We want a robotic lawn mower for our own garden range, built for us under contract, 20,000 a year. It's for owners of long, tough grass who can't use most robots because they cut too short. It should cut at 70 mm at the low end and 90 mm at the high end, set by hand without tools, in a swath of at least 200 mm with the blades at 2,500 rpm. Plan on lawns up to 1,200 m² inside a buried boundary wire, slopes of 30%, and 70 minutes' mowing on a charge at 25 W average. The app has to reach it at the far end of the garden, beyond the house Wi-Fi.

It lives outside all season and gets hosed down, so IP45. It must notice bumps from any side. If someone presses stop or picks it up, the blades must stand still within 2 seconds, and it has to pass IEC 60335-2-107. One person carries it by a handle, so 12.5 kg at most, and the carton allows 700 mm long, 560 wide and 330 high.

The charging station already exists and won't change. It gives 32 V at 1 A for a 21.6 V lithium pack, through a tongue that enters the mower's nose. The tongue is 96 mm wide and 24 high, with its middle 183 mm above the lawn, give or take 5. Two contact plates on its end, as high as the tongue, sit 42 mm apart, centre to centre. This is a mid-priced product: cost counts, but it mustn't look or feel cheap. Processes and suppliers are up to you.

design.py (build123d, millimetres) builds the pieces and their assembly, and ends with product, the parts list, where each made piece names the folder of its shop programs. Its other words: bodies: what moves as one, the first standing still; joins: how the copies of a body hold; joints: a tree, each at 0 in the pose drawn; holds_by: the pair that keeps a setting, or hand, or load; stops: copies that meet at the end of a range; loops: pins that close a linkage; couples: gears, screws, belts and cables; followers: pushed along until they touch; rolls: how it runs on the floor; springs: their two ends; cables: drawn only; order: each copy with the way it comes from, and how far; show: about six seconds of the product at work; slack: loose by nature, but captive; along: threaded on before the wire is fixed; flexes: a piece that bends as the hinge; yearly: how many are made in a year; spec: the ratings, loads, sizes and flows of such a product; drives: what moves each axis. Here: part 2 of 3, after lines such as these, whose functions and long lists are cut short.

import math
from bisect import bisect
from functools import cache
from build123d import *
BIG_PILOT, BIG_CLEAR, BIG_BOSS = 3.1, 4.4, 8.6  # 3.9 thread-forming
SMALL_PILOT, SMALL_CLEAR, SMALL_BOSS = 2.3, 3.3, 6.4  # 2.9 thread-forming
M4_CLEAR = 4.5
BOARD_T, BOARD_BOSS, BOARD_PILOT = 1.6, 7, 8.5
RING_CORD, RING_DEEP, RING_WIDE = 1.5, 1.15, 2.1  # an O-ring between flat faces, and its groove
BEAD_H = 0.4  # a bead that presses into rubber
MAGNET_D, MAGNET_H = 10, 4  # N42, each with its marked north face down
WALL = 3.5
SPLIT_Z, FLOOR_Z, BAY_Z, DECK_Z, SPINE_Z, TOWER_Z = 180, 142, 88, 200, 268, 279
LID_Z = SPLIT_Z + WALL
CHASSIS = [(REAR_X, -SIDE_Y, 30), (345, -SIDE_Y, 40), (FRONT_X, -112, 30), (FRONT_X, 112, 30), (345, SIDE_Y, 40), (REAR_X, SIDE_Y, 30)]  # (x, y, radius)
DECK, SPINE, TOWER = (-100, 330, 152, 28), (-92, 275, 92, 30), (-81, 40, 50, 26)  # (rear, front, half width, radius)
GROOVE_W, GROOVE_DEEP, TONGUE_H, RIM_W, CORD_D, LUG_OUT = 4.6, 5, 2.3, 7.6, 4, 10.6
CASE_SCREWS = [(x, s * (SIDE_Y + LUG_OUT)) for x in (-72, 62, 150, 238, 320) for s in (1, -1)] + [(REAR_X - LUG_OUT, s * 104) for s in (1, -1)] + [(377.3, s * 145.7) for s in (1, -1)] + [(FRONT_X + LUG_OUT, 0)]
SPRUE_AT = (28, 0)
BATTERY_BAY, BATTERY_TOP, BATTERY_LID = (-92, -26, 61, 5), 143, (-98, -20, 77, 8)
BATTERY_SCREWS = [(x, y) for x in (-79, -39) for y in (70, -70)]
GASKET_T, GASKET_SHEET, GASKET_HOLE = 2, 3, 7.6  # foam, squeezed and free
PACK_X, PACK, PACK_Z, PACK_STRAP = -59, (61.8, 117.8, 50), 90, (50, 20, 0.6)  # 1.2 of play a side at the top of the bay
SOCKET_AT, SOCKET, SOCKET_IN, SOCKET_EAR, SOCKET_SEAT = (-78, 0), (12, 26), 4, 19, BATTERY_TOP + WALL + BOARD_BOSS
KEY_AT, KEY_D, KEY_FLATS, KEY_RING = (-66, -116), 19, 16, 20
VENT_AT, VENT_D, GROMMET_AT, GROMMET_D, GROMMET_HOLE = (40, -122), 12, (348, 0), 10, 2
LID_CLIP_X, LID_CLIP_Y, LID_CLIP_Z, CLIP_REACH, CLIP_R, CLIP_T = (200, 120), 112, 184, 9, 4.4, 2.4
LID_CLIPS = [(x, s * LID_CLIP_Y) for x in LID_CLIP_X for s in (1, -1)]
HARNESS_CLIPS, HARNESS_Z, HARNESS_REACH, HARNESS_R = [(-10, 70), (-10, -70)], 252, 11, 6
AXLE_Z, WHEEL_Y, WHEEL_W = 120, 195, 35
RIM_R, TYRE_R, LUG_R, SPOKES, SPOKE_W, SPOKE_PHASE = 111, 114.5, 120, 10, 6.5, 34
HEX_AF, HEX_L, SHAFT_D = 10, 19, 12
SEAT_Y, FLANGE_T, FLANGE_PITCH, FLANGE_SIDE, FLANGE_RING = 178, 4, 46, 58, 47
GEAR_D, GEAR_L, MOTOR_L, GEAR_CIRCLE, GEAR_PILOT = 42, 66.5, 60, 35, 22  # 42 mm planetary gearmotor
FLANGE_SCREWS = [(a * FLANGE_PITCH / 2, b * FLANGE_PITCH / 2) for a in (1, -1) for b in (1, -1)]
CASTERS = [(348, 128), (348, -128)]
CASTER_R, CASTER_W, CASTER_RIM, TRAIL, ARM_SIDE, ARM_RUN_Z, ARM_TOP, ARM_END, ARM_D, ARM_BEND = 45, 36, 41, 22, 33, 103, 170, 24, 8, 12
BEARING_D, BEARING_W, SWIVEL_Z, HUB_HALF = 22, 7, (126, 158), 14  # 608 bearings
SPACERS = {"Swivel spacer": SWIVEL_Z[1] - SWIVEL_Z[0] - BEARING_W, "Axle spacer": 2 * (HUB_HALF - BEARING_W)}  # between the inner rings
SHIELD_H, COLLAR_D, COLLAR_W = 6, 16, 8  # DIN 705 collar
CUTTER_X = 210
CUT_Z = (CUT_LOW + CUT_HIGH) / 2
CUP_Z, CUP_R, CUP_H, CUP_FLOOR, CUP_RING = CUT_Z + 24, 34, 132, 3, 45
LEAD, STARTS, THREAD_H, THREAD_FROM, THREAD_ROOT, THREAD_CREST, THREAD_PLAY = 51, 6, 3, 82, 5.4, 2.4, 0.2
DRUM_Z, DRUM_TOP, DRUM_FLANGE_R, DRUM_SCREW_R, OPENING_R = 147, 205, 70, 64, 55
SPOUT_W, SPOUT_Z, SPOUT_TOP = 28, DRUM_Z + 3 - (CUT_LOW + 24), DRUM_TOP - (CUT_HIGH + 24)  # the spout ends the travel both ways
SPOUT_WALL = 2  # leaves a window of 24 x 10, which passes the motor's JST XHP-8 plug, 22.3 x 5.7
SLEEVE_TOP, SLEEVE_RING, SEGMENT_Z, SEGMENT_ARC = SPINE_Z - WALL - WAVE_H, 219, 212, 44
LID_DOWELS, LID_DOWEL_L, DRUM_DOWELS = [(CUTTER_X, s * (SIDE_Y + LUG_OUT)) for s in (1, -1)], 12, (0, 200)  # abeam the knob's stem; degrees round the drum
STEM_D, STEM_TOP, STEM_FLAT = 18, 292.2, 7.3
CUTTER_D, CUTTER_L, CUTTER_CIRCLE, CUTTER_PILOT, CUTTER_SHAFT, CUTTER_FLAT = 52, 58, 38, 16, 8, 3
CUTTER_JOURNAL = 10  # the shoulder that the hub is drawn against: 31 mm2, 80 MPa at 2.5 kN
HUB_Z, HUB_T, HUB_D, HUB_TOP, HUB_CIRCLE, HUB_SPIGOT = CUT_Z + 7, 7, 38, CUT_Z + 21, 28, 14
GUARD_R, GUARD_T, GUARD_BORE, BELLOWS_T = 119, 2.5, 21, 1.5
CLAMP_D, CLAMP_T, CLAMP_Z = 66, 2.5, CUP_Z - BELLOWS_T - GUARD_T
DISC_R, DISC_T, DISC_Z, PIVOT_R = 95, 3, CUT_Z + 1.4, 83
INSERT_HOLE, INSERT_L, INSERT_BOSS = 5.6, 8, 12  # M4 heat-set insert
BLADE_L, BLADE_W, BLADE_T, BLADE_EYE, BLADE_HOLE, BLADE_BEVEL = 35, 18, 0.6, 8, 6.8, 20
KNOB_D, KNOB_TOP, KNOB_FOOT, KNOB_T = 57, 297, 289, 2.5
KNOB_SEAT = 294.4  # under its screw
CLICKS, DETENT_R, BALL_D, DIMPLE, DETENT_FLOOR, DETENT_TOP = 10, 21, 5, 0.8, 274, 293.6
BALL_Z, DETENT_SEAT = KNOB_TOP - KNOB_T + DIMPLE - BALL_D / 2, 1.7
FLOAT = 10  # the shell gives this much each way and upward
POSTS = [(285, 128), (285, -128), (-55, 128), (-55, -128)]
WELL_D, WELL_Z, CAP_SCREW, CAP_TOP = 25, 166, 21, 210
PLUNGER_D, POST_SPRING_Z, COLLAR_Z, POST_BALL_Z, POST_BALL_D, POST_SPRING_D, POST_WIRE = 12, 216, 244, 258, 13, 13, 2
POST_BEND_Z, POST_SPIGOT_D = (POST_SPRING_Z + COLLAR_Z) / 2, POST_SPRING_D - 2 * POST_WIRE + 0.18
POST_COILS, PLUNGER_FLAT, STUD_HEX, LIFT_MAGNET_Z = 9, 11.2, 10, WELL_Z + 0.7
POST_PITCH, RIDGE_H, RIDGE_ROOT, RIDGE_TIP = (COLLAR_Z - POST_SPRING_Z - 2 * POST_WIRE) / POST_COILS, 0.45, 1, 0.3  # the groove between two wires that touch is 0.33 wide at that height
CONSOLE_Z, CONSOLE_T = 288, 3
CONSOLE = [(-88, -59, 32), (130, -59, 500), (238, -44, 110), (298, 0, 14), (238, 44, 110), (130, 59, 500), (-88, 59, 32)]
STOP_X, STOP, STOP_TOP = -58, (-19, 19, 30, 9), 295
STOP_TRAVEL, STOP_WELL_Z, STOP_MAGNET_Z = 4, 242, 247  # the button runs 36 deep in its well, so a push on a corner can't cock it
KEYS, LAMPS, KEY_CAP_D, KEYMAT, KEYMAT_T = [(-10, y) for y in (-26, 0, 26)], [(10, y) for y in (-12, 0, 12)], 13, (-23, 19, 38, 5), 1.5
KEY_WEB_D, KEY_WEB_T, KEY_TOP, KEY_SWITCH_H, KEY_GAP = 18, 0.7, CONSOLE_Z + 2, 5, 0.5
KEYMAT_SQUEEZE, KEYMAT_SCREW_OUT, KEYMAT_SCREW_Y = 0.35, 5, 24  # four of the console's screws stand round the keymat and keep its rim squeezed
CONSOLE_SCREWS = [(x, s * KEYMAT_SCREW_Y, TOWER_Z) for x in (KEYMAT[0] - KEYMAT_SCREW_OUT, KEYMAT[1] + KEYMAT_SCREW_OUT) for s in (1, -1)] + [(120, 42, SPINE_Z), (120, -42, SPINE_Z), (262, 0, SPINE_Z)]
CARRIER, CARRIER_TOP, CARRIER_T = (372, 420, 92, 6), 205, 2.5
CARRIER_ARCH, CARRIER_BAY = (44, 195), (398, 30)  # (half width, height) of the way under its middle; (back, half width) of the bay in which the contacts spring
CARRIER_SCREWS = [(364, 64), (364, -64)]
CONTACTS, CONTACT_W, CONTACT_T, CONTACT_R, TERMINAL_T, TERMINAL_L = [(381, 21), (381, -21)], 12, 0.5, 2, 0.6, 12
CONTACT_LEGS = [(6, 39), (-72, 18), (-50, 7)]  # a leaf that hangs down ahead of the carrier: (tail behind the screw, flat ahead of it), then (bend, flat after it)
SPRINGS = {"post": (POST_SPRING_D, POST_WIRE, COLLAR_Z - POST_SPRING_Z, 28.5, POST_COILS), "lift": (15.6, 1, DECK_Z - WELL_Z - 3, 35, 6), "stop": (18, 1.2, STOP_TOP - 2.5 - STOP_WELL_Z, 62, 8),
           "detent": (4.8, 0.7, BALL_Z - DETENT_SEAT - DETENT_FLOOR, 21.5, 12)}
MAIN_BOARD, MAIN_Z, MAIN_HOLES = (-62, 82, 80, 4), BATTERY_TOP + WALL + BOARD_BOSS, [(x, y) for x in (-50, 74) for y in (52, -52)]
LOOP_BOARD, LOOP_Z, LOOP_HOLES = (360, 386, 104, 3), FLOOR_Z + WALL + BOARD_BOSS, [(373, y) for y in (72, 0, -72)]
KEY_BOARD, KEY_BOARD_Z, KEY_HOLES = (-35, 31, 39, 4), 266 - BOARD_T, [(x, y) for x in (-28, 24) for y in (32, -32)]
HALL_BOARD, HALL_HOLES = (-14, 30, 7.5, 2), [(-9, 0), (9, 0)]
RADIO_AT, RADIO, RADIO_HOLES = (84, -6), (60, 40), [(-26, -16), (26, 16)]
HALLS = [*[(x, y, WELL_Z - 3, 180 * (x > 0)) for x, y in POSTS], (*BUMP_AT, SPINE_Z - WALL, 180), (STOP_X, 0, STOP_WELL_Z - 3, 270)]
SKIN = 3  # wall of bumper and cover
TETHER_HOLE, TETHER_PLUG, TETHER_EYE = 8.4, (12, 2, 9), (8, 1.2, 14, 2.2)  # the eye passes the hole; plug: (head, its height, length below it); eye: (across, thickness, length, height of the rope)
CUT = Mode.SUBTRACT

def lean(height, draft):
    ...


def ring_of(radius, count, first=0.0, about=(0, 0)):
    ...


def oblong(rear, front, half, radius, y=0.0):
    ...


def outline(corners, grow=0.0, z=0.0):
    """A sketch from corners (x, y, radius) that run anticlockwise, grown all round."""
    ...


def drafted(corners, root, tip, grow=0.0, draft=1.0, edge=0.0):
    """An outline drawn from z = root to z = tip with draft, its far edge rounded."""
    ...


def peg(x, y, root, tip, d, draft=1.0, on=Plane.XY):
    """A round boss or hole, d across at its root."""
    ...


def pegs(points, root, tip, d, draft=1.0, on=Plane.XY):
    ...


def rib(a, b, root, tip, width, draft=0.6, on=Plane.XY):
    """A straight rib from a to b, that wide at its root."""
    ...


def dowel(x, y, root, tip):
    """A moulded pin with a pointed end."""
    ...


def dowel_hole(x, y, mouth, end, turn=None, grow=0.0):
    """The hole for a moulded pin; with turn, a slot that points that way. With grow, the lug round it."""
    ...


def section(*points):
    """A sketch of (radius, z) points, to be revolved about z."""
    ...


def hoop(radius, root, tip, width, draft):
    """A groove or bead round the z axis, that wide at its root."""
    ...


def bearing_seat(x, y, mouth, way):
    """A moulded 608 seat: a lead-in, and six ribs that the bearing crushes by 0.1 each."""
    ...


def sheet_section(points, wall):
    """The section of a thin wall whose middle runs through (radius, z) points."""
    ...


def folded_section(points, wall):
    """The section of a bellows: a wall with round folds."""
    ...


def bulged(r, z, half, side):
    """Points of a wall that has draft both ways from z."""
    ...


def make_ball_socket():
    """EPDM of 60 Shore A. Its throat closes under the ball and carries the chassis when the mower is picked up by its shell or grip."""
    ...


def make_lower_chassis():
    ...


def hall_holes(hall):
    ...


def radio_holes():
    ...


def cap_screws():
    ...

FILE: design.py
def make_upper_chassis():
    steps = [(DECK, SPLIT_Z, DECK_Z), (SPINE, DECK_Z - WALL, SPINE_Z), (TOWER, SPINE_Z - WALL, TOWER_Z)]
    hung = [*[(hall_holes(h), h[2], h[2] - BOARD_BOSS) for h in HALLS], (radio_holes(), SPINE_Z - WALL, SPINE_Z - WALL - BOARD_BOSS), (KEY_HOLES, TOWER_Z - WALL, KEY_BOARD_Z + BOARD_T),
            (LID_CLIPS, DECK_Z - WALL, LID_CLIP_Z), (HARNESS_CLIPS, SPINE_Z - WALL, HARNESS_Z)]
    with BuildPart() as lid:
        # Lid with its pins and tongue, the deck, the spine over the height unit and the tower under the keys
        add([drafted(CHASSIS, SPLIT_Z, LID_Z, RIM_W), *pegs(CASE_SCREWS + LID_DOWELS, SPLIT_Z, LID_Z, 11), *[dowel(x, y, SPLIT_Z, SPLIT_Z - LID_DOWEL_L) for x, y in LID_DOWELS]])
        add(drafted(CHASSIS, SPLIT_Z, SPLIT_Z - TONGUE_H, GROOVE_W / 2 + 1.2, 3).cut(drafted(CHASSIS, SPLIT_Z, SPLIT_Z - TONGUE_H, GROOVE_W / 2 - 1.2, -3)))
        add([drafted(oblong(*shape), root, top, draft=3, edge=5) for shape, root, top in steps])
        add([drafted(oblong(*shape), root, top - WALL, -WALL, 3, 1.5) for shape, root, top in steps], mode=CUT)
        add([rib((x, s * (SPINE[2] - 3)), (x, s * (DECK[2] - 2.5)), DECK_Z - 1, SPLIT_Z + 4, 2.6) for x in (0, 80, 160, 235) for s in (1, -1)])
        # Blind wells for the posts and the stop button, whose well has a collar against rain
        add(peg(STOP_X, 0, TOWER_Z, TOWER_Z + STOP_TRAVEL, WELL_D + 4.6))
        add([*pegs(POSTS, DECK_Z - 1, WELL_Z - 3, WELL_D + 7, 0.5), peg(STOP_X, 0, TOWER_Z - 1, STOP_WELL_Z - 3, WELL_D + 6.5, 0.5), *pegs(cap_screws(), DECK_Z - 1, DECK_Z - 11, SMALL_BOSS)])
        add([*pegs(POSTS, DECK_Z, WELL_Z, WELL_D + 0.3, 0.5), *pegs(POSTS, DECK_Z, DECK_Z - RING_DEEP, WELL_D + 3.8), peg(STOP_X, 0, TOWER_Z + STOP_TRAVEL, STOP_WELL_Z, WELL_D + 0.2, 0.5),
             *pegs(cap_screws(), DECK_Z, DECK_Z - 8, SMALL_PILOT + 0.1, 0.5)], mode=CUT)
        # Bosses for boards, cable clips and contact carrier, the knob stem's bearing with its lead-in and O-ring seat
        add([p for points, root, tip in hung for p in pegs(points, root + 0.5, tip, SMALL_BOSS)] + pegs(CARRIER_SCREWS, SPLIT_Z, SPLIT_Z - 13.5, BIG_BOSS) + [peg(CUTTER_X, 0, SPINE_Z, SPINE_Z + 5, 26)])
        add([p for points, _, tip in hung for p in pegs(points, tip, tip + BOARD_PILOT, SMALL_PILOT + 0.1, 0.5)] + pegs(CARRIER_SCREWS, LID_Z, SPLIT_Z - 10.5, BIG_PILOT + 0.1, 0.5), mode=CUT)
        add([peg(CUTTER_X, 0, SPINE_Z + 5, SPINE_Z - WALL, STEM_D + 0.4, 0.5), peg(CUTTER_X, 0, SPINE_Z + 5, SPINE_Z + 2.4, STEM_D + 3.2), peg(CUTTER_X, 0, SPINE_Z - WALL, SPINE_Z - WALL + 1.5, STEM_D + 2.6, 45)], mode=CUT)
        add(peg(*SPRUE_AT, TOWER_Z, TOWER_Z + STOP_TRAVEL, 5.6))  # the sprue's stub
        # Through holes, and seats for the console screws' sealing washers
        add(pegs(CASE_SCREWS, LID_Z, SPLIT_Z, BIG_CLEAR + 0.3) + [peg(x, y, z, z - WALL, SMALL_CLEAR + 0.2) for x, y, z in CONSOLE_SCREWS] + pegs(KEYS, TOWER_Z, TOWER_Z - WALL, KEY_WEB_D + 0.4) + pegs(LAMPS, TOWER_Z, TOWER_Z - WALL, 5), mode=CUT)
        add([peg(*VENT_AT, DECK_Z, DECK_Z - WALL, VENT_D + 0.2, 0.5), peg(*GROMMET_AT, LID_Z, SPLIT_Z, GROMMET_D + 0.1, 0.5), *[peg(x, y, z - WALL, z - WALL + 0.5, 7.6) for x, y, z in CONSOLE_SCREWS]], mode=CUT)
    return lid.part


def make_battery_cover():
    top = BAY_Z - GASKET_T
    face, foot = top - 3, top - 12
    with BuildPart() as cover:
        # A rim and two ribs keep the gasket squeezed between the screws
        add(drafted(oblong(*BATTERY_LID), top, foot, edge=0.6))
        add(drafted(oblong(*BATTERY_LID), foot, face, -2.2), mode=CUT)
        add([rib((x, 1 - BATTERY_LID[2]), (x, BATTERY_LID[2] - 1), face + 1, foot + 0.6, 2.3) for x in (PACK_X - 10, PACK_X + 10)])
        # Ribs that carry the pack, and collars that take the screws' clamp
        add([rib((BATTERY_BAY[0] + 3, y), (BATTERY_BAY[1] - 3, y), top, PACK_Z, 2) for y in (-50, -17, 17, 50)] + pegs(BATTERY_SCREWS, top, BAY_Z, GASKET_HOLE - 0.4))
        add(pegs(BATTERY_SCREWS, face, BAY_Z, BIG_CLEAR + 0.2), mode=CUT)
    return cover.part


def make_battery_gasket():
    with BuildPart() as gasket:
        with BuildSketch():
            add(outline(oblong(*BATTERY_LID)))
            add(outline(oblong(*BATTERY_BAY)), mode=CUT)
            with Locations(BATTERY_SCREWS):
                Circle(GASKET_HOLE / 2, mode=CUT)
        extrude(amount=GASKET_SHEET)
    return gasket.part


# ---------------------------------------------------------------- console, stop button, keys and charging contacts
def make_console():
    under, at, detent = CONSOLE_Z - CONSOLE_T, (CUTTER_X, 0), (CUTTER_X - DETENT_R, 0)
    with BuildPart() as console:
        add(drafted(CONSOLE, SPINE_Z, CONSOLE_Z, edge=2))
        add(drafted(CONSOLE, SPINE_Z, under, -CONSOLE_T + 0.4), mode=CUT)
        add([peg(x, y, under, z, SMALL_BOSS + 0.4) for x, y, z in CONSOLE_SCREWS])
        add([peg(x, y, z, under + 0.6, SMALL_PILOT + 0.1, 0.5) for x, y, z in CONSOLE_SCREWS], mode=CUT)
        # A frame clamps the keymat, a tube holds the stem's O-ring down, a pocket takes the detent
        add(drafted(oblong(*KEYMAT), under, TOWER_Z + KEYMAT_T - KEYMAT_SQUEEZE).cut(drafted(oblong(*KEYMAT), under, TOWER_Z, -2, -1)))
        add([peg(*at, under, under - 4, 29), peg(*at, under - 4, SPINE_Z + 5, 24), peg(*detent, under, DETENT_FLOOR - 2, BALL_D + 4.4), peg(*detent, CONSOLE_Z, DETENT_TOP, BALL_D + 4)])
        add([peg(*at, CONSOLE_Z, under - 1, 24), peg(*at, under, SPINE_Z + 5, STEM_D + 0.9), peg(*detent, DETENT_TOP, DETENT_FLOOR, BALL_D + 0.4, 0.5)], mode=CUT)
        add([Pos(STOP_X, 0) * drafted(oblong(*STOP), under, CONSOLE_Z, 0.5, -1), *pegs(KEYS, under, CONSOLE_Z, KEY_CAP_D + 0.8, -1), *pegs(LAMPS, under, CONSOLE_Z, 4.6, -1)], mode=CUT)
        # One tick for each height
        add([rib(a, b, CONSOLE_Z, CONSOLE_Z - 0.5, 1.2, 5) for k, (a, b) in enumerate(zip(ring_of(KNOB_D / 2 + 2, CLICKS, 0, at), ring_of(KNOB_D / 2 + 7, CLICKS, 0, at))) if k != CLICKS // 2], mode=CUT)
    return console.part


def make_stop_button():
    flange = CONSOLE_Z - CONSOLE_T
    foot, under = TOWER_Z + STOP_TRAVEL, STOP_TOP - 2.5
    with BuildPart() as button:
        add([drafted(oblong(*STOP), foot, flange, 2.5), drafted(oblong(*STOP), flange, STOP_TOP, edge=3)])
        add(drafted(oblong(*STOP), foot, under, -2.3, edge=0.8), mode=CUT)
        add(peg(0, 0, under, STOP_MAGNET_Z, WELL_D - 0.1, 0.5))  # runs in the well
        add(peg(0, 0, STOP_MAGNET_Z, under, WELL_D - 4, 0.5), mode=CUT)
        add(peg(0, 0, under, STOP_MAGNET_Z, MAGNET_D + 3.4, 0.5))  # carries the magnet
        add([peg(0, 0, STOP_MAGNET_Z, STOP_MAGNET_Z + MAGNET_H, MAGNET_D + 0.15, 0.6), peg(0, 0, STOP_MAGNET_Z, under, MAGNET_D - 0.8, 0.5)], mode=CUT)
    return button.part


def make_keymat():
    top = TOWER_Z + KEYMAT_T
    with BuildPart() as mat:
        extrude(outline(oblong(*KEYMAT), z=TOWER_Z), KEYMAT_T, dir=(0, 0, 1))
        add(pegs(KEYS, top, KEY_TOP, KEY_CAP_D) + pegs(LAMPS, top, CONSOLE_Z, 4.2))
        add(pegs(KEYS, TOWER_Z, KEY_TOP - 3, KEY_CAP_D - 3) + pegs(KEYS, TOWER_Z, top - KEY_WEB_T, KEY_WEB_D), mode=CUT)  # each cap hangs on a thin web
        add(pegs(KEYS, KEY_TOP - 3, KEY_BOARD_Z + BOARD_T + KEY_SWITCH_H + KEY_GAP, 4.6))
    return mat.part


def carrier_plan():
    (rear, front, half, radius), (back, bay) = CARRIER, CARRIER_BAY
    right = [(rear, -half, radius), (front, -half, radius), (front, -bay, 3), (back, -bay, 2)]
    return right + [(x, -y, r) for x, y, r in right[::-1]]


def carrier_hollows():
    """The room inside the carrier, and the way under its middle."""
    half, high = CARRIER_ARCH
    return [drafted(carrier_plan(), LID_Z, CARRIER_TOP - CARRIER_T, -CARRIER_T, 2), drafted(oblong(CARRIER[0] - 8, CARRIER[1] + 8, half, 2), LID_Z, high, draft=5)]


def make_contact_carrier():
    with BuildPart() as carrier:
        add([drafted(carrier_plan(), LID_Z, CARRIER_TOP, draft=2, edge=1), *[drafted(oblong(x - 7, CARRIER[0] + 2, 8, 2, y), LID_Z, LID_Z + 3, draft=2) for x, y in CARRIER_SCREWS]])
        add(carrier_hollows(), mode=CUT)
        # A boss for each contact's screw, and ribs that keep it from turning
        add(pegs(CONTACTS, CARRIER_TOP - 2, CARRIER_TOP - 11.5, SMALL_BOSS))
        add([rib((x - 5, y + s * (CONTACT_W / 2 + 1)), (x + 10, y + s * (CONTACT_W / 2 + 1)), CARRIER_TOP, CARRIER_TOP + 1.5, 1.6) for x, y in CONTACTS for s in (1, -1)])
        add(pegs(CONTACTS, CARRIER_TOP, CARRIER_TOP - 9.5, SMALL_PILOT + 0.1, 0.5) + pegs(CARRIER_SCREWS, LID_Z + 3, LID_Z, BIG_CLEAR + 0.2), mode=CUT)
    return carrier.part


def make_charging_contact():
    (tail, flat), *bends = CONTACT_LEGS
    with BuildPart() as contact:
        with BuildSketch(Plane.XZ):
            with BuildLine():
                leg = Line((-tail, CONTACT_T / 2), (flat, CONTACT_T / 2))
                for angle, length in bends:
                    arc = JernArc(leg @ 1, leg % 1, CONTACT_R + CONTACT_T / 2, angle)
                    leg = Line(arc @ 1, arc @ 1 + (arc % 1) * length)
            trace(line_width=CONTACT_T)
        extrude(amount=CONTACT_W / 2, both=True)
        add(peg(0, 0, 0, CONTACT_T, SMALL_CLEAR, 0), mode=CUT)
    return contact.part


# ---------------------------------------------------------------- drive wheels
def make_motor_flange(reamed=True):
    with BuildPart() as flange:
        add([drafted(oblong(-FLANGE_SIDE / 2, FLANGE_SIDE / 2, FLANGE_SIDE / 2, 6), 0, FLANGE_T, draft=2), peg(0, 0, FLANGE_T, FLANGE_T + 4, GEAR_PILOT + 5, 3)])
        fillet([e for e in flange.edges().filter_by(GeomType.CIRCLE) if abs(e.radius - GEAR_PILOT / 2 - 2.5) < 1e-6], 0.6)
        add([peg(0, 0, FLANGE_T + 4, 0, *((GEAR_PILOT, 0) if reamed else (GEAR_PILOT - 0.8, 3))), *pegs(ring_of(GEAR_CIRCLE / 2, 4) + FLANGE_SCREWS, FLANGE_T, 0, M4_CLEAR + 0.4, 3)], mode=CUT)
        add([hoop((FLANGE_RING + RING_CORD) / 2, 0, RING_DEEP, RING_WIDE + 0.1, 5), peg(0, 0, FLANGE_T + 4, FLANGE_T + 2.8, GEAR_PILOT + 1, 45)], mode=CUT)
    return flange.part


def make_drive_wheel():
    face, mid, half = WHEEL_W - 4.5, WHEEL_W / 2, math.radians(180 / SPOKES)
    inner, outer, hub = 30, RIM_R - 4, 27
    pocket = [(inner, -inner * math.tan(half), 6), (outer * math.cos(half), -outer * math.sin(half), 9), (outer / math.cos(half / 2), 0, outer * 0.55), (outer * math.cos(half), outer * math.sin(half), 9), (inner, inner * math.tan(half), 6)]
    with BuildPart() as wheel:
        # Rim, face, hub dish and hexagon boss
        revolve(section((RIM_R - 3.4, 0), *bulged(RIM_R, mid, mid, -1), (hub - 3, WHEEL_W), (hub - 4, HEX_L + 3), (2.8, HEX_L + 3), (2.75, HEX_L), (2.75, 0), (8.6, 0), (8.9, HEX_L - 0.5), (hub - 0.5, HEX_L - 0.5),
                        (hub + 0.2, face), (RIM_R - 3.9, face)), Axis.Z)
        for k in range(SPOKES):
            turn = Rot(0, 0, SPOKE_PHASE + 360 / SPOKES * (k + 0.5))
            if k % 2 == 0:
                add(turn * drafted(pocket, face, face - 3.5, 0.5 - SPOKE_W / 4))  # every other bay is closed
        add([Rot(0, 0, SPOKE_PHASE + 360 / SPOKES * k) * rib((hub - 2, 0), (RIM_R - 2, 0), face, 6, 3.8) for k in range(SPOKES)])
        add([Rot(0, 0, SPOKE_PHASE + 720 / SPOKES * k) * rib((7.5, 0), (hub, 0), HEX_L, 6, 3.2) for k in range(SPOKES // 2)])
        add([Rot(0, 0, SPOKE_PHASE + 360 / SPOKES * (k + 0.5)) * drafted(pocket, face, WHEEL_W, -SPOKE_W / 2 - 0.4, -8) for k in range(SPOKES)], mode=CUT)
        with BuildSketch():
            RegularPolygon(HEX_AF / 2 + 0.2, 6, major_radius=False)
        extrude(amount=HEX_L, taper=0.5, mode=CUT)
    return wheel.part


def make_drive_tyre():
    mid = WHEEL_W / 2
    lug = [(TYRE_R - 1, -3, 0.4), (LUG_R, -1.7, 0.8), (LUG_R, 1.7, 0.8), (TYRE_R - 1, 3, 0.4)]
    with BuildPart() as tyre:
        revolve(section(*bulged(RIM_R, mid, mid, -1)[::-1], *bulged(TYRE_R, mid, mid, -1)), Axis.Z)
        for k in range(2 * SPOKES):
            turn = 270 + 180 / SPOKES * k
            add([Rot(0, 0, turn) * drafted(lug, mid, mid + s * 7) for s in (1, -1)] + [Rot(0, 0, turn + 90 / SPOKES) * drafted(lug, mid, 0 if k % 2 == 0 else WHEEL_W)])
    return tyre.part


# ---------------------------------------------------------------- casters
def make_caster_arm():
    with BuildPart() as arm:
        with BuildLine() as path:
            corners = [Vector(0, 0, ARM_TOP), Vector(0, 0, ARM_RUN_Z), Vector(-TRAIL, ARM_SIDE, ARM_RUN_Z), Vector(-TRAIL, ARM_SIDE, CASTER_R), Vector(-TRAIL, -ARM_END, CASTER_R)]
            FilletPolyline(corners, radius=ARM_BEND)
        with BuildSketch(Plane.XY.offset(ARM_TOP)):
            Circle(ARM_D / 2)
        sweep(path=path.wire())
        chamfer(arm.faces().filter_by(GeomType.PLANE).edges(), 0.5)
    return arm.part


def make_caster_wheel():
    half = CASTER_W / 2
    side = [(10, 0), (10.2, HUB_HALF), (13.6, HUB_HALF), (13.8, 1.6), (CASTER_RIM - 3.4, 1.6), (CASTER_RIM - 3.1, half), (CASTER_RIM - lean(half, 0.6), half), (CASTER_RIM, 0)]
    with BuildPart() as wheel:
        revolve(section(*side, *[(r, -z) for r, z in side[-2:0:-1]]), Axis.Z)
        add([rib(a, b, s, s * 11, 2.2) for a, b in zip(ring_of(12.5, 6), ring_of(CASTER_RIM - 2, 6)) for s in (1, -1)])
        add([bearing_seat(0, 0, s * HUB_HALF, -s) for s in (1, -1)], mode=CUT)
    return wheel.part


def make_caster_tyre():
    half = CASTER_W / 2
    inside = bulged(CASTER_RIM, 0, half, -1)
    with BuildPart() as tyre:
        with BuildSketch(Plane.XZ):
            with BuildLine():
                Polyline((CASTER_RIM + 1.5, -half), *inside, (CASTER_RIM + 1.5, half))
                ThreePointArc((CASTER_RIM + 1.5, half), (CASTER_R, 0), (CASTER_RIM + 1.5, -half))
            make_face()
        revolve(axis=Axis.Z)
    return tyre.part


def make_grass_shield():
    bore, rim = ARM_D / 2 + 0.05, CASTER_RIM - 4.2
    with BuildPart() as shield:
        revolve(section((bore + 0.4, 0), (6.1, 0), (6.2, SHIELD_H - 2), (rim - 10, SHIELD_H - 2), (rim, 0.5), (rim, 2.6), (rim - 9.6, SHIELD_H), (bore, SHIELD_H), (bore + 0.06, 0.4)), Axis.Z)
    return shield.part


# ---------------------------------------------------------------- height unit
def helical(points, turns, first, lead=LEAD, radius=CUP_R):
    """A (radius, z) section swept along a thread's helix, from the angle first."""
    path = Edge.make_helix(lead, lead * turns, radius)
    return Solid.sweep(section(*points), path, is_frenet=True).rotate(Axis.Z, first)


def cup_hollows():
    return [peg(0, 0, CUP_H, CUP_FLOOR, 2 * CUP_R - 4.6, 0.5), peg(0, 0, CUP_FLOOR, 0, CUTTER_PILOT + 0.3), *pegs(ring_of(CUTTER_CIRCLE / 2, 6), CUP_FLOOR, 0, M4_CLEAR + 0.1),
            hoop((CUP_RING + RING_CORD) / 2, CUP_FLOOR, CUP_FLOOR - RING_DEEP, RING_WIDE, 2)]


def make_motor_cup():
    pitch, slope = LEAD / STARTS, (THREAD_ROOT - THREAD_CREST) / 2 / THREAD_H
    root, crest, sunk = THREAD_ROOT / 2 + slope, THREAD_CREST / 2, CUP_R - 1
    half_turn = helical([(sunk, -root), (CUP_R + THREAD_H, -crest), (CUP_R + THREAD_H, crest), (sunk, root)], 0.5, 0)
    flats = [(x * (CUP_R - (2 if y else 0.3)), y * 2 * CUP_R, 1) for x, y in ((1, -1), (1, 0), (1, 1), (-1, 1), (-1, 0), (-1, -1))]  # at the parting line
    band = drafted(flats, THREAD_FROM, CUP_H - 0.5, draft=0)
    ridges = [s for k in range(-6, 3) for s in ((Pos(0, 0, SEGMENT_Z - CUP_Z + (k + 0.5) * pitch) * half_turn) & band).solids()]
    with BuildPart() as cup:
        add([peg(0, 0, 0, THREAD_FROM, 2 * CUP_R, 0), peg(0, 0, THREAD_FROM, CUP_H - 0.5, 2 * CUP_R, 0) & band, peg(0, 0, CUP_H - 0.5, CUP_H, 2 * CUP_R - 1, 0), *ridges, *[r.rotate(Axis.Z, 180) for r in ridges]])
        side = Plane((0, 0, (SPOUT_Z + SPOUT_TOP) / 2), (1, 0, 0), (0, 1, 0))
        spout = oblong(-SPOUT_W / 2, SPOUT_W / 2, (SPOUT_TOP - SPOUT_Z) / 2, 3)
        add(side.location * drafted(spout, CUP_R - 7, CUP_R + 10, draft=0.5))
        add([*cup_hollows(), side.location * drafted(spout, CUP_R + 10, CUP_R - 9, -SPOUT_WALL, 0.5)], mode=CUT)
    return cup.part


def thread_segments(below=0.0):
    """The sleeve's three thread segments; with below, reaching that much further down."""
    slope, tip, back = (THREAD_ROOT - THREAD_CREST) / 2 / THREAD_H, CUP_R + 0.3, CUP_R + 5
    z = SEGMENT_Z - LEAD * SEGMENT_ARC / 720
    half = [(LEAD / STARTS - THREAD_ROOT) / 2 - THREAD_PLAY + slope * (r - CUP_R) for r in (tip, back)]
    return [helical([(tip, z - half[0] - below), (back, z - half[1] - below), (back, z + half[1]), (tip, z + half[0])], SEGMENT_ARC / 360, 120 * k - SEGMENT_ARC / 2) for k in range(3)]


def sleeve_windows():
    wide = math.tan(math.radians(SEGMENT_ARC / 2 + 8))
    return [Rot(0, 0, 120 * k) * drafted([(18, -18 * wide, 3), (50, -50 * wide, 3), (50, 50 * wide, 3), (18, 18 * wide, 3)], SLEEVE_RING, SLEEVE_TOP, draft=-3) for k in range(3)]


def make_height_sleeve():
    bore, stem = CUP_R + THREAD_H + 0.4, STEM_D / 2 - 0.05
    with BuildPart() as sleeve:
        revolve(section((bore + 0.5, DRUM_TOP), (bore + 3.7, DRUM_TOP), (bore + 3.1, SLEEVE_TOP), (stem + 0.1, SLEEVE_TOP), (stem - 0.18, STEM_TOP - 0.5), (stem - 0.6, STEM_TOP), (0, STEM_TOP), (0, STEM_TOP - 2.5),
                        (5.6, STEM_TOP - 2.5), (6, SLEEVE_TOP - 3), (bore, SLEEVE_TOP - 3)), Axis.Z)
        add(sleeve_windows(), mode=CUT)
        add(thread_segments())
        # Two flats drive the knob, and a blind boss takes its screw
        add([Rot(0, 0, turn) * drafted(oblong(STEM_FLAT, STEM_D, STEM_D / 2, 1), CONSOLE_Z - CONSOLE_T, STEM_TOP, draft=-0.5) for turn in (0, 90)], mode=CUT)
        add(peg(0, 0, STEM_TOP - 1, STEM_TOP - BOARD_PILOT - 1.6, SMALL_BOSS))
        add(peg(0, 0, STEM_TOP, STEM_TOP - BOARD_PILOT, SMALL_PILOT + 0.1, 0.5), mode=CUT)
    return sleeve.part


def make_height_drum():
    guide, bore, top = CUP_R + 0.2, CUP_R + THREAD_H + 0.25, DRUM_Z + 3
    with BuildPart() as drum:
        revolve(section((guide, DRUM_Z - 9), (guide + 2.8, DRUM_Z - 9), (guide + 3, DRUM_Z), (DRUM_FLANGE_R, DRUM_Z), (DRUM_FLANGE_R - 0.1, top), (bore + 3.9, top), (bore + 3.4, DRUM_TOP), (bore + 0.5, DRUM_TOP), (bore, top),
                        (guide + 0.11, top)), Axis.Z)
        add([rib(a, b, top - 1, top + 12, 2.2) for a, b in zip(ring_of(bore + 2, 4, 45), ring_of(DRUM_SCREW_R - 7, 4, 45))])
        add(hoop(OPENING_R + 1.8, DRUM_Z, DRUM_Z - BEAD_H, 1.6, 45))  # seals the bellows to the floor
        add([rib((0, CUP_R - 6), (0, CUP_R + 12), top, DRUM_TOP, SPOUT_W + 0.3, -0.5), *pegs(ring_of(DRUM_SCREW_R, 4, 45), top, DRUM_Z, BIG_CLEAR + 0.4)], mode=CUT)
        add([dowel_hole(*ring_of(DRUM_SCREW_R, 1, a)[0], top, DRUM_Z, a if k else None) for k, a in enumerate(DRUM_DOWELS)], mode=CUT)
    return drum.part


def make_height_knob():
    r, under, hub = KNOB_D / 2, KNOB_TOP - KNOB_T, CONSOLE_Z - CONSOLE_T + 0.3
    with BuildPart() as knob:
        revolve(section((0, KNOB_TOP), (r - 0.4, KNOB_TOP), (r, KNOB_FOOT), (r - 2.2, KNOB_FOOT), (r - 2.4, under), (10.8, under), (10.6, hub), (0, hub)), Axis.Z)
        fillet(knob.edges().group_by(Axis.Z)[-1].filter_by(GeomType.CIRCLE), 2)
        with BuildSketch(Plane.XY.offset(hub)):
            Circle(STEM_D / 2 - 0.06)
            add(outline(oblong(-STEM_D, STEM_FLAT + 0.1, (STEM_D + STEM_FLAT + 0.1) / 2, 1, (STEM_FLAT + 0.1 - STEM_D) / 2)), mode=Mode.INTERSECT)
        extrude(amount=under - hub, taper=0.53, mode=CUT)
        add(peg(0, 0, under, STEM_TOP, SMALL_BOSS + 4.4))
        add([peg(0, 0, KNOB_TOP, KNOB_SEAT, SMALL_BOSS), peg(0, 0, KNOB_SEAT, STEM_TOP, SMALL_CLEAR + 0.1)], mode=CUT)
        with Locations([(x, y, BALL_Z - 0.1) for x, y in ring_of(DETENT_R, CLICKS)]):
            Sphere(BALL_D / 2 + 0.1, rotation=(0, 90, 0), mode=CUT)
        add(rib((r - 13, 0), (r - 3, 0), KNOB_TOP, KNOB_TOP - 0.5, 1.4, 5), mode=CUT)  # pointer
    return knob.part


def cutter_bellows_line():
    foot, top = CUP_Z - BELLOWS_T / 2, DRUM_Z - BELLOWS_T / 2
    folds = [(OPENING_R - 1 if k % 2 else CUP_R + 4, foot + 3 + (top - foot - 3) * k / 6) for k in range(1, 6)]
    return [(CUP_R - 6, foot), (CUP_R + 2, foot), *folds, (CUP_R + 5, top - 1.5), (CUP_R + 8, top), (OPENING_R + 3.5, top)]


def make_cutter_bellows():
    with BuildPart() as bellows:
        revolve(folded_section(cutter_bellows_line(), BELLOWS_T), Axis.Z)
    return bellows.part


# ---------------------------------------------------------------- cutter
def make_blade_guard():
    top = CUP_Z - BELLOWS_T
    mid = top - GUARD_T / 2
    with BuildPart() as guard:
        revolve(sheet_section([(10, mid), (58, mid), (GUARD_R - 9, mid - 5), (GUARD_R - 3, mid - 10), (GUARD_R - GUARD_T / 2 - 0.1, CUT_Z + 7), (GUARD_R - GUARD_T / 2, CUT_Z + 3)], GUARD_T), Axis.Z)
        add([peg(0, 0, top, CUP_Z, 2 * CUP_R - 16), hoop(CUP_R - 3.5, top, top + BEAD_H, 1.6, 45)])  # the pad takes the screws' clamp, and the bead seals the bellows to the cup
        add([peg(0, 0, top - GUARD_T, CUP_Z, GUARD_BORE), *pegs(ring_of(CUTTER_CIRCLE / 2, 3), top - GUARD_T, CUP_Z, 9), *pegs(ring_of(CUTTER_CIRCLE / 2, 3, 60), top - GUARD_T, CUP_Z, M4_CLEAR + 0.2)], mode=CUT)
    return guard.part


def make_clamp_ring():
    """Backs the guard's bead all round, so that the bellows' lip stays squeezed, and spreads the screws' load on the plastic."""
    with BuildPart() as ring:
        with BuildSketch():
            Circle(CLAMP_D / 2)
            Circle(GUARD_BORE / 2, mode=CUT)
            with PolarLocations(CUTTER_CIRCLE / 2, 3, 60):
                Circle(M4_CLEAR / 2, mode=CUT)
        extrude(amount=CLAMP_T)
    return ring.part


def shaft_section(play=0.0):
    """The cutter shaft's round with its flat."""
    with BuildSketch() as shape:
        Circle(CUTTER_SHAFT / 2 + play)
        split(bisect_by=Plane.YZ.offset(CUTTER_FLAT + play), keep=Keep.BOTTOM)
    return shape.sketch


def make_disc_hub(tapped=True):
    foot = HUB_Z - DISC_T
    with BuildPart() as hub:
        add([peg(0, 0, foot, HUB_TOP, HUB_SPIGOT, 0), peg(0, 0, HUB_Z, HUB_Z + HUB_T, HUB_D, 0)])
        extrude(Pos(0, 0, foot) * shaft_section(0.03), HUB_TOP - foot, mode=CUT)
        if tapped:
            add(pegs(ring_of(HUB_CIRCLE / 2, 3, 60), HUB_Z, HUB_Z + HUB_T, 4, 0), mode=CUT)
    return hub.part


def make_cutting_disc():
    middle, rim, pivots = HUB_Z - DISC_T / 2, DISC_Z + DISC_T / 2, ring_of(PIVOT_R, 3)
    with BuildPart() as disc:
        revolve(sheet_section([(HUB_SPIGOT / 2 + 0.1, middle), (26, middle), (68, rim), (DISC_R - 4.5, rim), (DISC_R - 1.6, rim + 3), (DISC_R - 1.5, rim + 7)], DISC_T), Axis.Z)
        add(pegs(pivots, rim, DISC_Z + INSERT_L + 3, INSERT_BOSS) + [rib(a, b, HUB_Z - 2.8, HUB_Z + 4, 2.2) for a, b in zip(ring_of(24, 6), ring_of(PIVOT_R - 3, 6))])
        add(pegs(pivots, DISC_Z, DISC_Z + INSERT_L + 1, INSERT_HOLE, 0) + pegs(ring_of(HUB_CIRCLE / 2, 3, 60), HUB_Z - DISC_T, HUB_Z, M4_CLEAR + 0.1), mode=CUT)
    return disc.part


def make_blade():
    edge = BLADE_W / 2 - BLADE_T / math.tan(math.radians(BLADE_BEVEL))
    with BuildPart() as blade:
        with BuildSketch(Plane.YZ.offset(-BLADE_EYE)):
            Polygon((-BLADE_W / 2, 0), (BLADE_W / 2, 0), (edge, BLADE_T), (-edge, BLADE_T), align=None)
        extrude(amount=BLADE_L)
        Cylinder(BLADE_HOLE / 2, 4 * BLADE_T, mode=CUT)
    return blade.part


def make_blade_screw():
    """The blade hangs on the head, at z = 0, and swings on the shoulder, which seats on the insert; the thread is set with thread lock."""
    shoulder = DISC_Z - CUT_Z
    with BuildPart() as screw:
        revolve(section((0, -2.8), (3.6, -2.8), (5, -1.4), (5, 0), (2.7, 0), (2.7, shoulder), (1.78, shoulder), (1.78, shoulder + 0.8), (2, shoulder + 1), (2, shoulder + 6.5), (1.5, shoulder + 7), (0, shoulder + 7)), Axis.Z)
        with BuildSketch(Plane.XY.offset(-2.8)):
            RegularPolygon(1.5, 6, major_radius=False)
        extrude(amount=2, mode=CUT)
    return screw.part


# ---------------------------------------------------------------- shell posts
def spring_thread(z):
    """One turn of ridge at the spring's pitch. It fits the groove between two round wires even where they touch, so the closed end winds over it."""
    r, sunk = POST_SPIGOT_D / 2, 0.2
    root, tip = (RIDGE_ROOT + (RIDGE_ROOT - RIDGE_TIP) * sunk / RIDGE_H) / 2, RIDGE_TIP / 2
    return Pos(0, 0, z) * helical([(r - sunk, -root), (r + RIDGE_H, -tip), (r + RIDGE_H, tip), (r - sunk, root)], 1, 180, POST_PITCH, r)

def make_post_plunger():
    r, spigot, seat, roof, tip = PLUNGER_D / 2, POST_SPIGOT_D / 2, MAGNET_D / 2 - 0.07, LIFT_MAGNET_Z + MAGNET_H, POST_SPRING_Z + 6
    with BuildPart() as plunger:
        revolve(section((seat, WELL_Z), (WELL_D / 2 - 0.4, WELL_Z), (WELL_D / 2 - 0.4, WELL_Z + 2.95), (r + 0.6, WELL_Z + 3.05), (r + 0.6, roof + 1), (r, roof + 3),
                        (r, POST_SPRING_Z), (spigot, POST_SPRING_Z), (spigot, tip - 0.3), (spigot - 0.3, tip), (2.2, tip), (2.7, roof), (seat, roof)), Axis.Z)
        add(spring_thread(POST_SPRING_Z + 2))
        barb = Solid.revolve(section((seat + 0.3, LIFT_MAGNET_Z), (seat, LIFT_MAGNET_Z), (seat - 0.23, LIFT_MAGNET_Z - 0.25), (seat, WELL_Z), (seat + 0.3, WELL_Z)), 40, Axis.Z)
        add([barb.rotate(Axis.Z, 40 + 120 * k) for k in range(3)])  # the magnet snaps in behind them
        split(bisect_by=Plane.YZ.offset(PLUNGER_FLAT), keep=Keep.BOTTOM)  # holds it while the spring is wound on, and keeps the gate's scar off the well's wall
    return plunger.part


def make_post_cap():
    stop, top, r = WELL_Z + 3 + FLOAT, DECK_Z + 3, WELL_D / 2
    with BuildPart() as cap:
        add(drafted(oblong(-CAP_SCREW - 6, CAP_SCREW + 6, r + 3, 12), DECK_Z, top))
        add([peg(0, 0, top, CAP_TOP, PLUNGER_D + 6.4), peg(0, 0, DECK_Z, stop, 2 * r - 0.2, 0.6)])
        add([peg(0, 0, stop, DECK_Z, 2 * r - 5, 0.6), peg(0, 0, DECK_Z, CAP_TOP, PLUNGER_D + 0.4, 0.5), *pegs([(CAP_SCREW, 0), (-CAP_SCREW, 0)], DECK_Z, top, SMALL_CLEAR + 0.2)], mode=CUT)
    return cap.part


def make_ball_stud():
    spigot = POST_SPIGOT_D / 2
    with BuildPart() as stud:
        revolve(section((0, COLLAR_Z - 6), (spigot - 0.3, COLLAR_Z - 6), (spigot, COLLAR_Z - 5.7), (spigot, COLLAR_Z), (8, COLLAR_Z), (8, COLLAR_Z + 3), (4.6, COLLAR_Z + 3), (4.2, POST_BALL_Z), (0, POST_BALL_Z)), Axis.Z)
        with Locations((0, 0, POST_BALL_Z)):
            Sphere(POST_BALL_D / 2)
        add(spring_thread(COLLAR_Z - 2 - POST_PITCH))
        with BuildSketch(Plane.XY.offset(COLLAR_Z + 3)):
            RegularPolygon(STUD_HEX / 2, 6, major_radius=False)  # an open spanner winds it into the spring
        extrude(amount=2)
        add(peg(0, 0, POST_BALL_Z + POST_BALL_D / 2, COLLAR_Z - 6, 5, 0.5), mode=CUT)
        split(bisect_by=Plane.XY.offset(POST_BALL_Z + POST_BALL_D / 2 - 1), keep=Keep.BOTTOM)
    return stud.part


def post_bellows_line():
    foot, top = CAP_TOP - 1, COLLAR_Z - 1
    folds = [(16.5 - 0.3 * k if k % 2 else 10.5 - 0.15 * k, foot + (top - foot) * k / 10) for k in range(1, 10)]
    return [(9.25, DECK_Z + 3.5), (9.25, foot), *folds, (8.05, top), (8.05, COLLAR_Z + 3)]  # both cuffs are stretched by 5%


def make_post_bellows():
    with BuildPart() as bellows:
        revolve(folded_section(post_bellows_line(), 1), Axis.Z)
    return bellows.part


def coil(outer, wire, length):
    with BuildPart() as spring:
        revolve(section((outer / 2 - wire, 0), (outer / 2, 0), (outer / 2, length), (outer / 2 - wire, length)), Axis.Z)
    return spring.part


def make_post_spring():
    return coil(*SPRINGS["post"][:3])


def make_lift_spring():
    return coil(*SPRINGS["lift"][:3])


def make_stop_spring():
    return coil(*SPRINGS["stop"][:3])


def make_detent_spring():
    return coil(*SPRINGS["detent"][:3])


# ---------------------------------------------------------------- boards
def bare_board(shape, holes):
    with BuildPart() as board:
        with BuildSketch():
            add(outline(oblong(*shape)))
            with Locations(holes):
                Circle(1.6, mode=CUT)
        extrude(amount=BOARD_T)
    return board.part


def make_main_board():
    return bare_board(MAIN_BOARD, MAIN_HOLES)


def make_loop_board():
    return bare_board(LOOP_BOARD, LOOP_HOLES)


def make_keypad_board():
    return bare_board(KEY_BOARD, KEY_HOLES)


def make_hall_board():
    return bare_board(HALL_BOARD, HALL_HOLES)


# ---------------------------------------------------------------- bought units and standard parts
def turned(*points):
    with BuildPart() as piece:
        revolve(section(*points), Axis.Z)
    return piece.part


def make_gearmotor():
    r, back = GEAR_D / 2, -GEAR_L - MOTOR_L
    with BuildPart() as case:
        revolve(section((0, back), (r - 1.5, back), (r - 0.3, back + 1.2), (r - 0.3, -GEAR_L), (r, -GEAR_L), (r, 0), (GEAR_PILOT / 2 - 0.03, 0), (GEAR_PILOT / 2 - 0.03, 2), (SHAFT_D / 2 + 0.05, 2), (SHAFT_D / 2 + 0.05, -18), (0, -18)), Axis.Z)
        add(pegs(ring_of(GEAR_CIRCLE / 2, 4), 0, -9, 4, 0), mode=CUT)
    return case.part


def make_gearmotor_shaft():
    root = WHEEL_Y - SEAT_Y - 1
    with BuildPart() as shaft:
        add(peg(0, 0, -17.9, root, SHAFT_D, 0))
        with BuildSketch(Plane.XY.offset(root)):
            RegularPolygon(HEX_AF / 2, 6, major_radius=False)
        extrude(amount=HEX_L + 1)
        add(peg(0, 0, root + HEX_L + 1, root + HEX_L - 12, 5, 0), mode=CUT)
    return shaft.part


def make_cutter_motor():
    r, shaft = CUTTER_D / 2, CUTTER_JOURNAL / 2 + 0.05
    with BuildPart() as case:
        revolve(section((shaft, -2), (CUTTER_PILOT / 2, -2), (CUTTER_PILOT / 2, 0), (r, 0), (r, CUTTER_L - 2), (r - 2, CUTTER_L), (0, CUTTER_L), (0, 45), (shaft, 45)), Axis.Z)
        add(pegs(ring_of(CUTTER_CIRCLE / 2, 6), 0, 9, 4, 0), mode=CUT)
    return case.part


def make_cutter_shaft():
    end = HUB_Z - DISC_T + 1
    with BuildPart() as shaft:
        add(peg(0, 0, HUB_TOP, CUP_Z + CUP_FLOOR + 44.9, CUTTER_JOURNAL, 0))
        extrude(Pos(0, 0, end) * shaft_section(), HUB_TOP - end)
        add(peg(0, 0, end, end + 11, 4, 0), mode=CUT)
    return shaft.part


def socket_blades(play=0.0):
    """Plus, thermistor and minus."""
    return [rib((-3 - play, y), (3 + play, y), 0, -5 - play, 0.8, 0) for y in (-8, 0, 8)]


def make_battery():
    with BuildPart() as pack:
        Box(*PACK, align=(Align.CENTER, Align.CENTER, Align.MIN))
        fillet(pack.edges().filter_by(Axis.Z), 6)
        with Locations((SOCKET_AT[0] - PACK_X, 0, PACK[2])):
            Box(SOCKET[0] + 1, SOCKET[1] + 1, SOCKET_IN + 0.5, align=(Align.CENTER, Align.CENTER, Align.MAX), mode=CUT)
        add([Pos(SOCKET_AT[0] - PACK_X, 0, PACK[2] - SOCKET_IN) * slot for slot in socket_blades(0.5)], mode=CUT)  # its sprung contacts
        Box(*PACK_STRAP, align=(Align.CENTER, Align.CENTER, Align.MAX))  # its pull strap, lying flat
    return pack.part


def make_battery_socket():
    nose = PACK_Z + PACK[2] - SOCKET_IN
    with BuildPart() as socket:
        with BuildSketch(Plane.XY.offset(nose)):
            RectangleRounded(*SOCKET, 2)
        extrude(amount=SOCKET_SEAT - nose)
        chamfer(socket.edges().group_by(Axis.Z)[0], 1.4)  # draws the pack into line
        with BuildSketch(Plane.XY.offset(SOCKET_SEAT)):
            RectangleRounded(SOCKET[0], 2 * SOCKET_EAR + 8, 3)
            with Locations((0, SOCKET_EAR), (0, -SOCKET_EAR)):
                Circle(SMALL_CLEAR / 2, mode=CUT)
        extrude(amount=2)
        add([Pos(0, 0, nose) * blade for blade in socket_blades()])
    return socket.part


def make_battery_pad():
    with BuildPart() as pad:
        Box(30, 40, BATTERY_TOP - PACK_Z - PACK[2] + 1.5, align=(Align.CENTER, Align.CENTER, Align.MIN))
    return pad.part


def make_key_switch():
    groove = KEY_RING / 2 + RING_WIDE - 0.2
    with BuildPart() as switch:
        revolve(section((4.05, -2.5), (13, -2.5), (13, 0), (groove, 0), (groove, -RING_DEEP), (KEY_D / 2, -RING_DEEP), (KEY_D / 2, 14), (7.5, 14), (7.5, 30), (0, 30), (0, 16), (4.05, 16)), Axis.Z)
        with Locations([(0, s * (KEY_FLATS / 2 + 2), 7) for s in (1, -1)]):
            Box(KEY_D, 4, 14, mode=CUT)  # two flats keep it from turning
    return switch.part


def make_vent():
    r = VENT_D / 2
    with BuildPart() as vent:
        with BuildSketch():
            RegularPolygon(9, 6, major_radius=False)
            Circle(r + RING_WIDE, mode=CUT)
        extrude(amount=3)
        revolve(section((0, -10), (r - 0.7, -10), (r, -9.3), (r, RING_DEEP), (8.5, RING_DEEP), (8.5, 4.5), (7, 6), (0, 6)), Axis.Z)
    return vent.part


def make_cable_clip(reach=CLIP_REACH, radius=CLIP_R):
    with BuildPart() as clip:
        with BuildSketch(Plane.YZ):
            Polygon((-4, 0), (-4, -CLIP_T), (reach, -CLIP_T), (reach, 0), align=None)
            with Locations((reach, -radius)):
                Circle(radius)
                Circle(radius - CLIP_T / 2, mode=CUT)
        extrude(amount=4, both=True)
        add(peg(0, 0, 0, -CLIP_T, SMALL_CLEAR, 0), mode=CUT)
    return clip.part


def make_ring_terminal():
    with BuildPart() as terminal:
        with BuildSketch():
            Circle(2.8)
            Rectangle(TERMINAL_L - 4, 2.4, align=(Align.MAX, Align.CENTER))
            Circle(1.6, mode=CUT)
        extrude(amount=TERMINAL_T)
        add(peg(0, 1.5, -TERMINAL_L, 5 - TERMINAL_L, 3, 0, Plane.YZ))  # crimped on the wire
    return terminal.part


def make_tether_plug():
    """Moulded on the rope's upper end; its head bears on the rear bumper's ledge."""
    (head, high, long), r = TETHER_PLUG, TETHER_HOLE / 2 + 0.04
    return turned((0, -long), (2, -long), (r, -SKIN), (r, 0), (head / 2, 0), (head / 2, high), (0, high))


def make_tether_eye():
    across, thick, long, high = TETHER_EYE
    with BuildPart() as eye:
        with BuildSketch():
            Circle(across / 2)
            Rectangle(long - 4, 4, align=(Align.MAX, Align.CENTER))
            Circle(BIG_CLEAR / 2, mode=CUT)
        extrude(amount=thick)
        add(peg(0, high, -long, 6 - long, 4, 0, Plane.YZ))  # pressed on the rope
    return eye.part


def make_shaft_collar():
    with BuildPart() as collar:
        revolve(section((ARM_D / 2 + 0.02, 0), (COLLAR_D / 2, 0), (COLLAR_D / 2, COLLAR_W), (ARM_D / 2 + 0.02, COLLAR_W)), Axis.Z)
        add(peg(0, COLLAR_W / 2, 0, COLLAR_D, 4, 0, Plane.YZ), mode=CUT)
    return collar.part


def make_set_screw(d, length):
    with BuildPart() as screw:
        revolve(section((0, -length), (0.38 * d, -length), (d / 2, 0.12 * d - length), (d / 2, 0), (0, 0)), Axis.Z)
        with BuildSketch():
            RegularPolygon(d / 4, 6, major_radius=False)
        extrude(amount=-0.39 * length, mode=CUT)
    return screw.part


def make_nut(bore, flats, high):
    with BuildPart() as nut:
        with BuildSketch():
            RegularPolygon(flats / 2, 6, major_radius=False)
            Circle(bore / 2, mode=CUT)
        extrude(amount=high)
    return nut.part


def make_safety_key():
    with BuildPart() as key:
        revolve(section((0, 15.9), (4, 15.9), (4, -2.6), (10, -2.6), (10, -6), (0, -6)), Axis.Z)
        add(drafted(oblong(-14, 14, 2.5, 2), -5, -20, edge=1))
    return key.part


def make_radio_module():
    with BuildPart() as radio:
        with BuildSketch():
            RectangleRounded(*RADIO, 2)
            with Locations(RADIO_HOLES):
                Circle(1.6, mode=CUT)
        extrude(amount=-BOARD_T)
        with Locations((-8, 2, -BOARD_T)):
            Box(24, 24, 3, align=(Align.CENTER, Align.CENTER, Align.MAX))  # modem
        with Locations((18, -6, 0)):
            Box(18, 18, 4, align=(Align.CENTER, Align.CENTER, Align.MIN))  # patch antenna, facing the sky through the plastic
    return radio.part


def make_sealing_cord():
    with BuildPart() as cord:
        path = outline(CHASSIS, GROOVE_W / 2, SPLIT_Z - GROOVE_DEEP + CORD_D / 2).outer_wire()
        with BuildSketch(Plane(path @ 0, z_dir=path % 0)):
            Circle(CORD_D / 2)
        sweep(path=path)
    return cord.part


def make_grommet():
    r = GROMMET_D / 2
    with BuildPart() as grommet:
        revolve(section((0, -WALL - 1.5), (r, -WALL - 1.5), (r + 0.9, -WALL), (r + 0.45, -WALL), (r + 0.45, 0), (r + 2, 0), (r + 2, 1.5), (0, 1.5)), Axis.Z)
        add(pegs([(0, GROMMET_HOLE), (0, -GROMMET_HOLE)], 1.5, -WALL - 1.5, 1.8, 0), mode=CUT)  # tight on the wires
    return grommet.part


def make_o_ring(bore, cord):
    with BuildPart() as ring:
        Torus((bore + cord) / 2, cord / 2)
    return ring.part


def make_ball():
    with BuildPart() as ball:
        Sphere(BALL_D / 2)
    return ball.part


def make_washer(bore, outside, thick):
    return turned((bore / 2, 0), (outside / 2, 0), (outside / 2, thick), (bore / 2, thick))


def make_tapping_screw(d, length):
    head, high = {2.9: (5.5, 2.4), 3.9: (7.4, 3.2)}[d]
    with BuildPart() as screw:
        revolve(section((0, -length), (0.1 * d, -length), (d / 2, 0.8 * d - length), (d / 2, 0), (head / 2, 0), (head / 2, 0.58 * high), (head / 3, high), (0, high)), Axis.Z)
        with BuildSketch(Plane.XY.offset(high)):
            RegularPolygon(0.42 * d, 6)
        extrude(amount=-0.55 * high, mode=CUT)
    return screw.part


def make_button_screw(d, length):
    with BuildPart() as screw:
        revolve(section((0, -length), (0.38 * d, -length), (d / 2, 0.12 * d - length), (d / 2, 0), (0.95 * d, 0), (0.95 * d, 0.08 * d), (0.86 * d, 0.22 * d), (0.39 * d, 0.55 * d), (0, 0.55 * d)), Axis.Z)
        with BuildSketch(Plane.XY.offset(0.55 * d)):
            RegularPolygon(0.3 * d, 6, major_radius=False)
        extrude(amount=-0.33 * d, mode=CUT)
    return screw.part


# ---------------------------------------------------------------- assembly
UP = Rot(180, 0, 0)  # a screw that is driven from below
DRIVES = [Pos(0, 0, AXLE_Z) * Rot(-90 * side, 0, 0) for side in (1, -1)]  # left, right; z points outward
SWIVELS = [Pos(x, y, 0) for x, y in CASTERS]
AXLES = [s * Pos(-TRAIL, 0, CASTER_R) * Rot(90, 0, 0) for s in SWIVELS]
CUTTER = Pos(CUTTER_X, 0, 0)
PIVOTS = [CUTTER * Rot(0, 0, 120 * k) * Pos(PIVOT_R, 0, 0) for k in range(3)]


def places(points, z, turn=Location()):
    return [Pos(x, y, z) * turn for x, y in points]


if __name__ == "__main__":
    big, small = make_tapping_screw(3.9, 16), make_tapping_screw(2.9, 9.5)
    m4, m4_long, m5 = make_button_screw(4, 10), make_button_screw(4, 16), make_button_screw(5, 12)
    outer_ring = turned((6.3, 0.4), (9.6, 0.4), (9.6, 0), (BEARING_D / 2, 0), (BEARING_D / 2, BEARING_W), (9.6, BEARING_W), (9.6, BEARING_W - 0.4), (6.3, BEARING_W - 0.4))
    inner_ring, magnet = make_washer(ARM_D, 12.5, BEARING_W), turned((0, 0), (MAGNET_D / 2, 0), (MAGNET_D / 2, MAGNET_H), (0, MAGNET_H))
    lock_washer = turned((3.96, 0), (5.8, 0), (7.5, 0.6), (7.5, 1), (3.96, 1))
    lip_seal = turned((5.9, 0), (11.1, 0), (11.1, 5), (9, 5), (9, 2), (5.9, 2))
    insert = make_washer(4, INSERT_HOLE + 0.06, INSERT_L)  # its knurl, 6.3 across, melts into the boss
    harness_clip, terminal = make_cable_clip(HARNESS_REACH, HARNESS_R), make_ring_terminal()
    tether_plug, tether_eye = make_tether_plug(), make_tether_eye()
    swivel_spacer, axle_spacer = (make_washer(ARM_D + 0.2, 12, length) for length in SPACERS.values())
    tower_cap = turned((13.5, -16), (15, -16), (15, 0.5), (14, 1.5), (0, 1.5), (0, 0), (13.5, 0))
    collar, set_screw, clip, sealing_washer = make_shaft_collar(), make_set_screw(4, 4), make_cable_clip(), make_washer(3.2, 7, 0.5)
    gearmotor, shaft, flange, flange_ring, wheel, tyre = make_gearmotor(), make_gearmotor_shaft(), make_motor_flange(), make_o_ring(FLANGE_RING, RING_CORD), make_drive_wheel(), make_drive_tyre()
    arm, caster_wheel, caster_tyre, shield, blade, blade_screw = make_caster_arm(), make_caster_wheel(), make_caster_tyre(), make_grass_shield(), make_blade(), make_blade_screw()
    plunger, cap, stud, boot, socket, hall, contact = make_post_plunger(), make_post_cap(), make_ball_stud(), make_post_bellows(), make_ball_socket(), make_hall_board(), make_charging_contact()
    post_spring, lift_spring, cap_ring, m5_washer = make_post_spring(), make_lift_spring(), make_o_ring(WELL_D, RING_CORD), make_washer(5.3, 10, 1)
    swivel_seats = [s * Pos(0, 0, z) for s in SWIVELS for z in SWIVEL_Z]
    hub_seats = [a * Pos(0, 0, z) for a in AXLES for z in (-HUB_HALF, HUB_HALF - BEARING_W)]
    assembly = Compound(children=[
        Location() * make_lower_chassis(),  # Lower chassis-1
        Location() * make_upper_chassis(),  # Upper chassis-1
        Location() * make_sealing_cord(),  # Sealing cord-1
        *[p * big for p in places(CASE_SCREWS, LID_Z)],  # Chassis screw
        Pos(*VENT_AT, DECK_Z) * make_vent(),  # Vent-1
        Pos(*VENT_AT, DECK_Z + RING_DEEP / 2) * make_o_ring(VENT_D, RING_CORD),  # Vent seal-1
        Pos(*VENT_AT, DECK_Z - WALL - 6) * make_nut(VENT_D, 18, 6),  # Vent nut-1
        Pos(*GROMMET_AT, LID_Z) * make_grommet(),  # Grommet-1
        *[d * Pos(0, 0, SEAT_Y) * gearmotor for d in DRIVES],  # Gearmotor
        *[d * Pos(0, 0, SEAT_Y) * shaft for d in DRIVES],  # Gearmotor shaft
        *[d * Pos(0, 0, SEAT_Y) * flange for d in DRIVES],  # Motor flange
        *[d * Pos(0, 0, SEAT_Y + RING_DEEP / 2) * flange_ring for d in DRIVES],  # Flange seal
        *[d * Pos(0, 0, SEAT_Y + 2.5) * lip_seal for d in DRIVES],  # Shaft seal
        *[d * p * m4 for d in DRIVES for p in places(ring_of(GEAR_CIRCLE / 2, 4), SEAT_Y + FLANGE_T)],  # Gearbox screw
        *[d * p * big for d in DRIVES for p in places(FLANGE_SCREWS, SEAT_Y + FLANGE_T)],  # Flange screw
        *[d * Pos(0, 0, WHEEL_Y) * wheel for d in DRIVES],  # Drive wheel
        *[d * Pos(0, 0, WHEEL_Y) * tyre for d in DRIVES],  # Drive tyre
        *[d * Pos(0, 0, WHEEL_Y + HEX_L + 3) * m5_washer for d in DRIVES],  # Wheel washer
        *[d * Pos(0, 0, WHEEL_Y + HEX_L + 4) * m5 for d in DRIVES],  # Wheel screw
        *[s * arm for s in SWIVELS],  # Caster arm
        *[p * outer_ring for p in swivel_seats + hub_seats],  # Bearing outer ring
        *[p * inner_ring for p in swivel_seats + hub_seats],  # Bearing inner ring
        *[s * Pos(0, 0, SWIVEL_Z[0] + BEARING_W) * swivel_spacer for s in SWIVELS],  # Swivel spacer
        *[a * Pos(0, 0, BEARING_W - HUB_HALF) * axle_spacer for a in AXLES],  # Axle spacer
        *[s * Pos(0, 0, SWIVEL_Z[0] - COLLAR_W) * collar for s in SWIVELS],  # Swivel collar
        *[s * Pos(COLLAR_D / 2, 0, SWIVEL_Z[0] - COLLAR_W / 2) * Rot(0, 90, 0) * set_screw for s in SWIVELS],  # Collar screw
        *[s * Pos(0, 0, SWIVEL_Z[1] + BEARING_W) * lock_washer for s in SWIVELS],  # Swivel lock washer
        *[s * Pos(0, 0, ARM_TOP + 2) * tower_cap for s in SWIVELS],  # Tower cap
        *[a * side * Pos(0, 0, HUB_HALF) * shield for a in AXLES for side in (UP, Location())],  # Grass shield
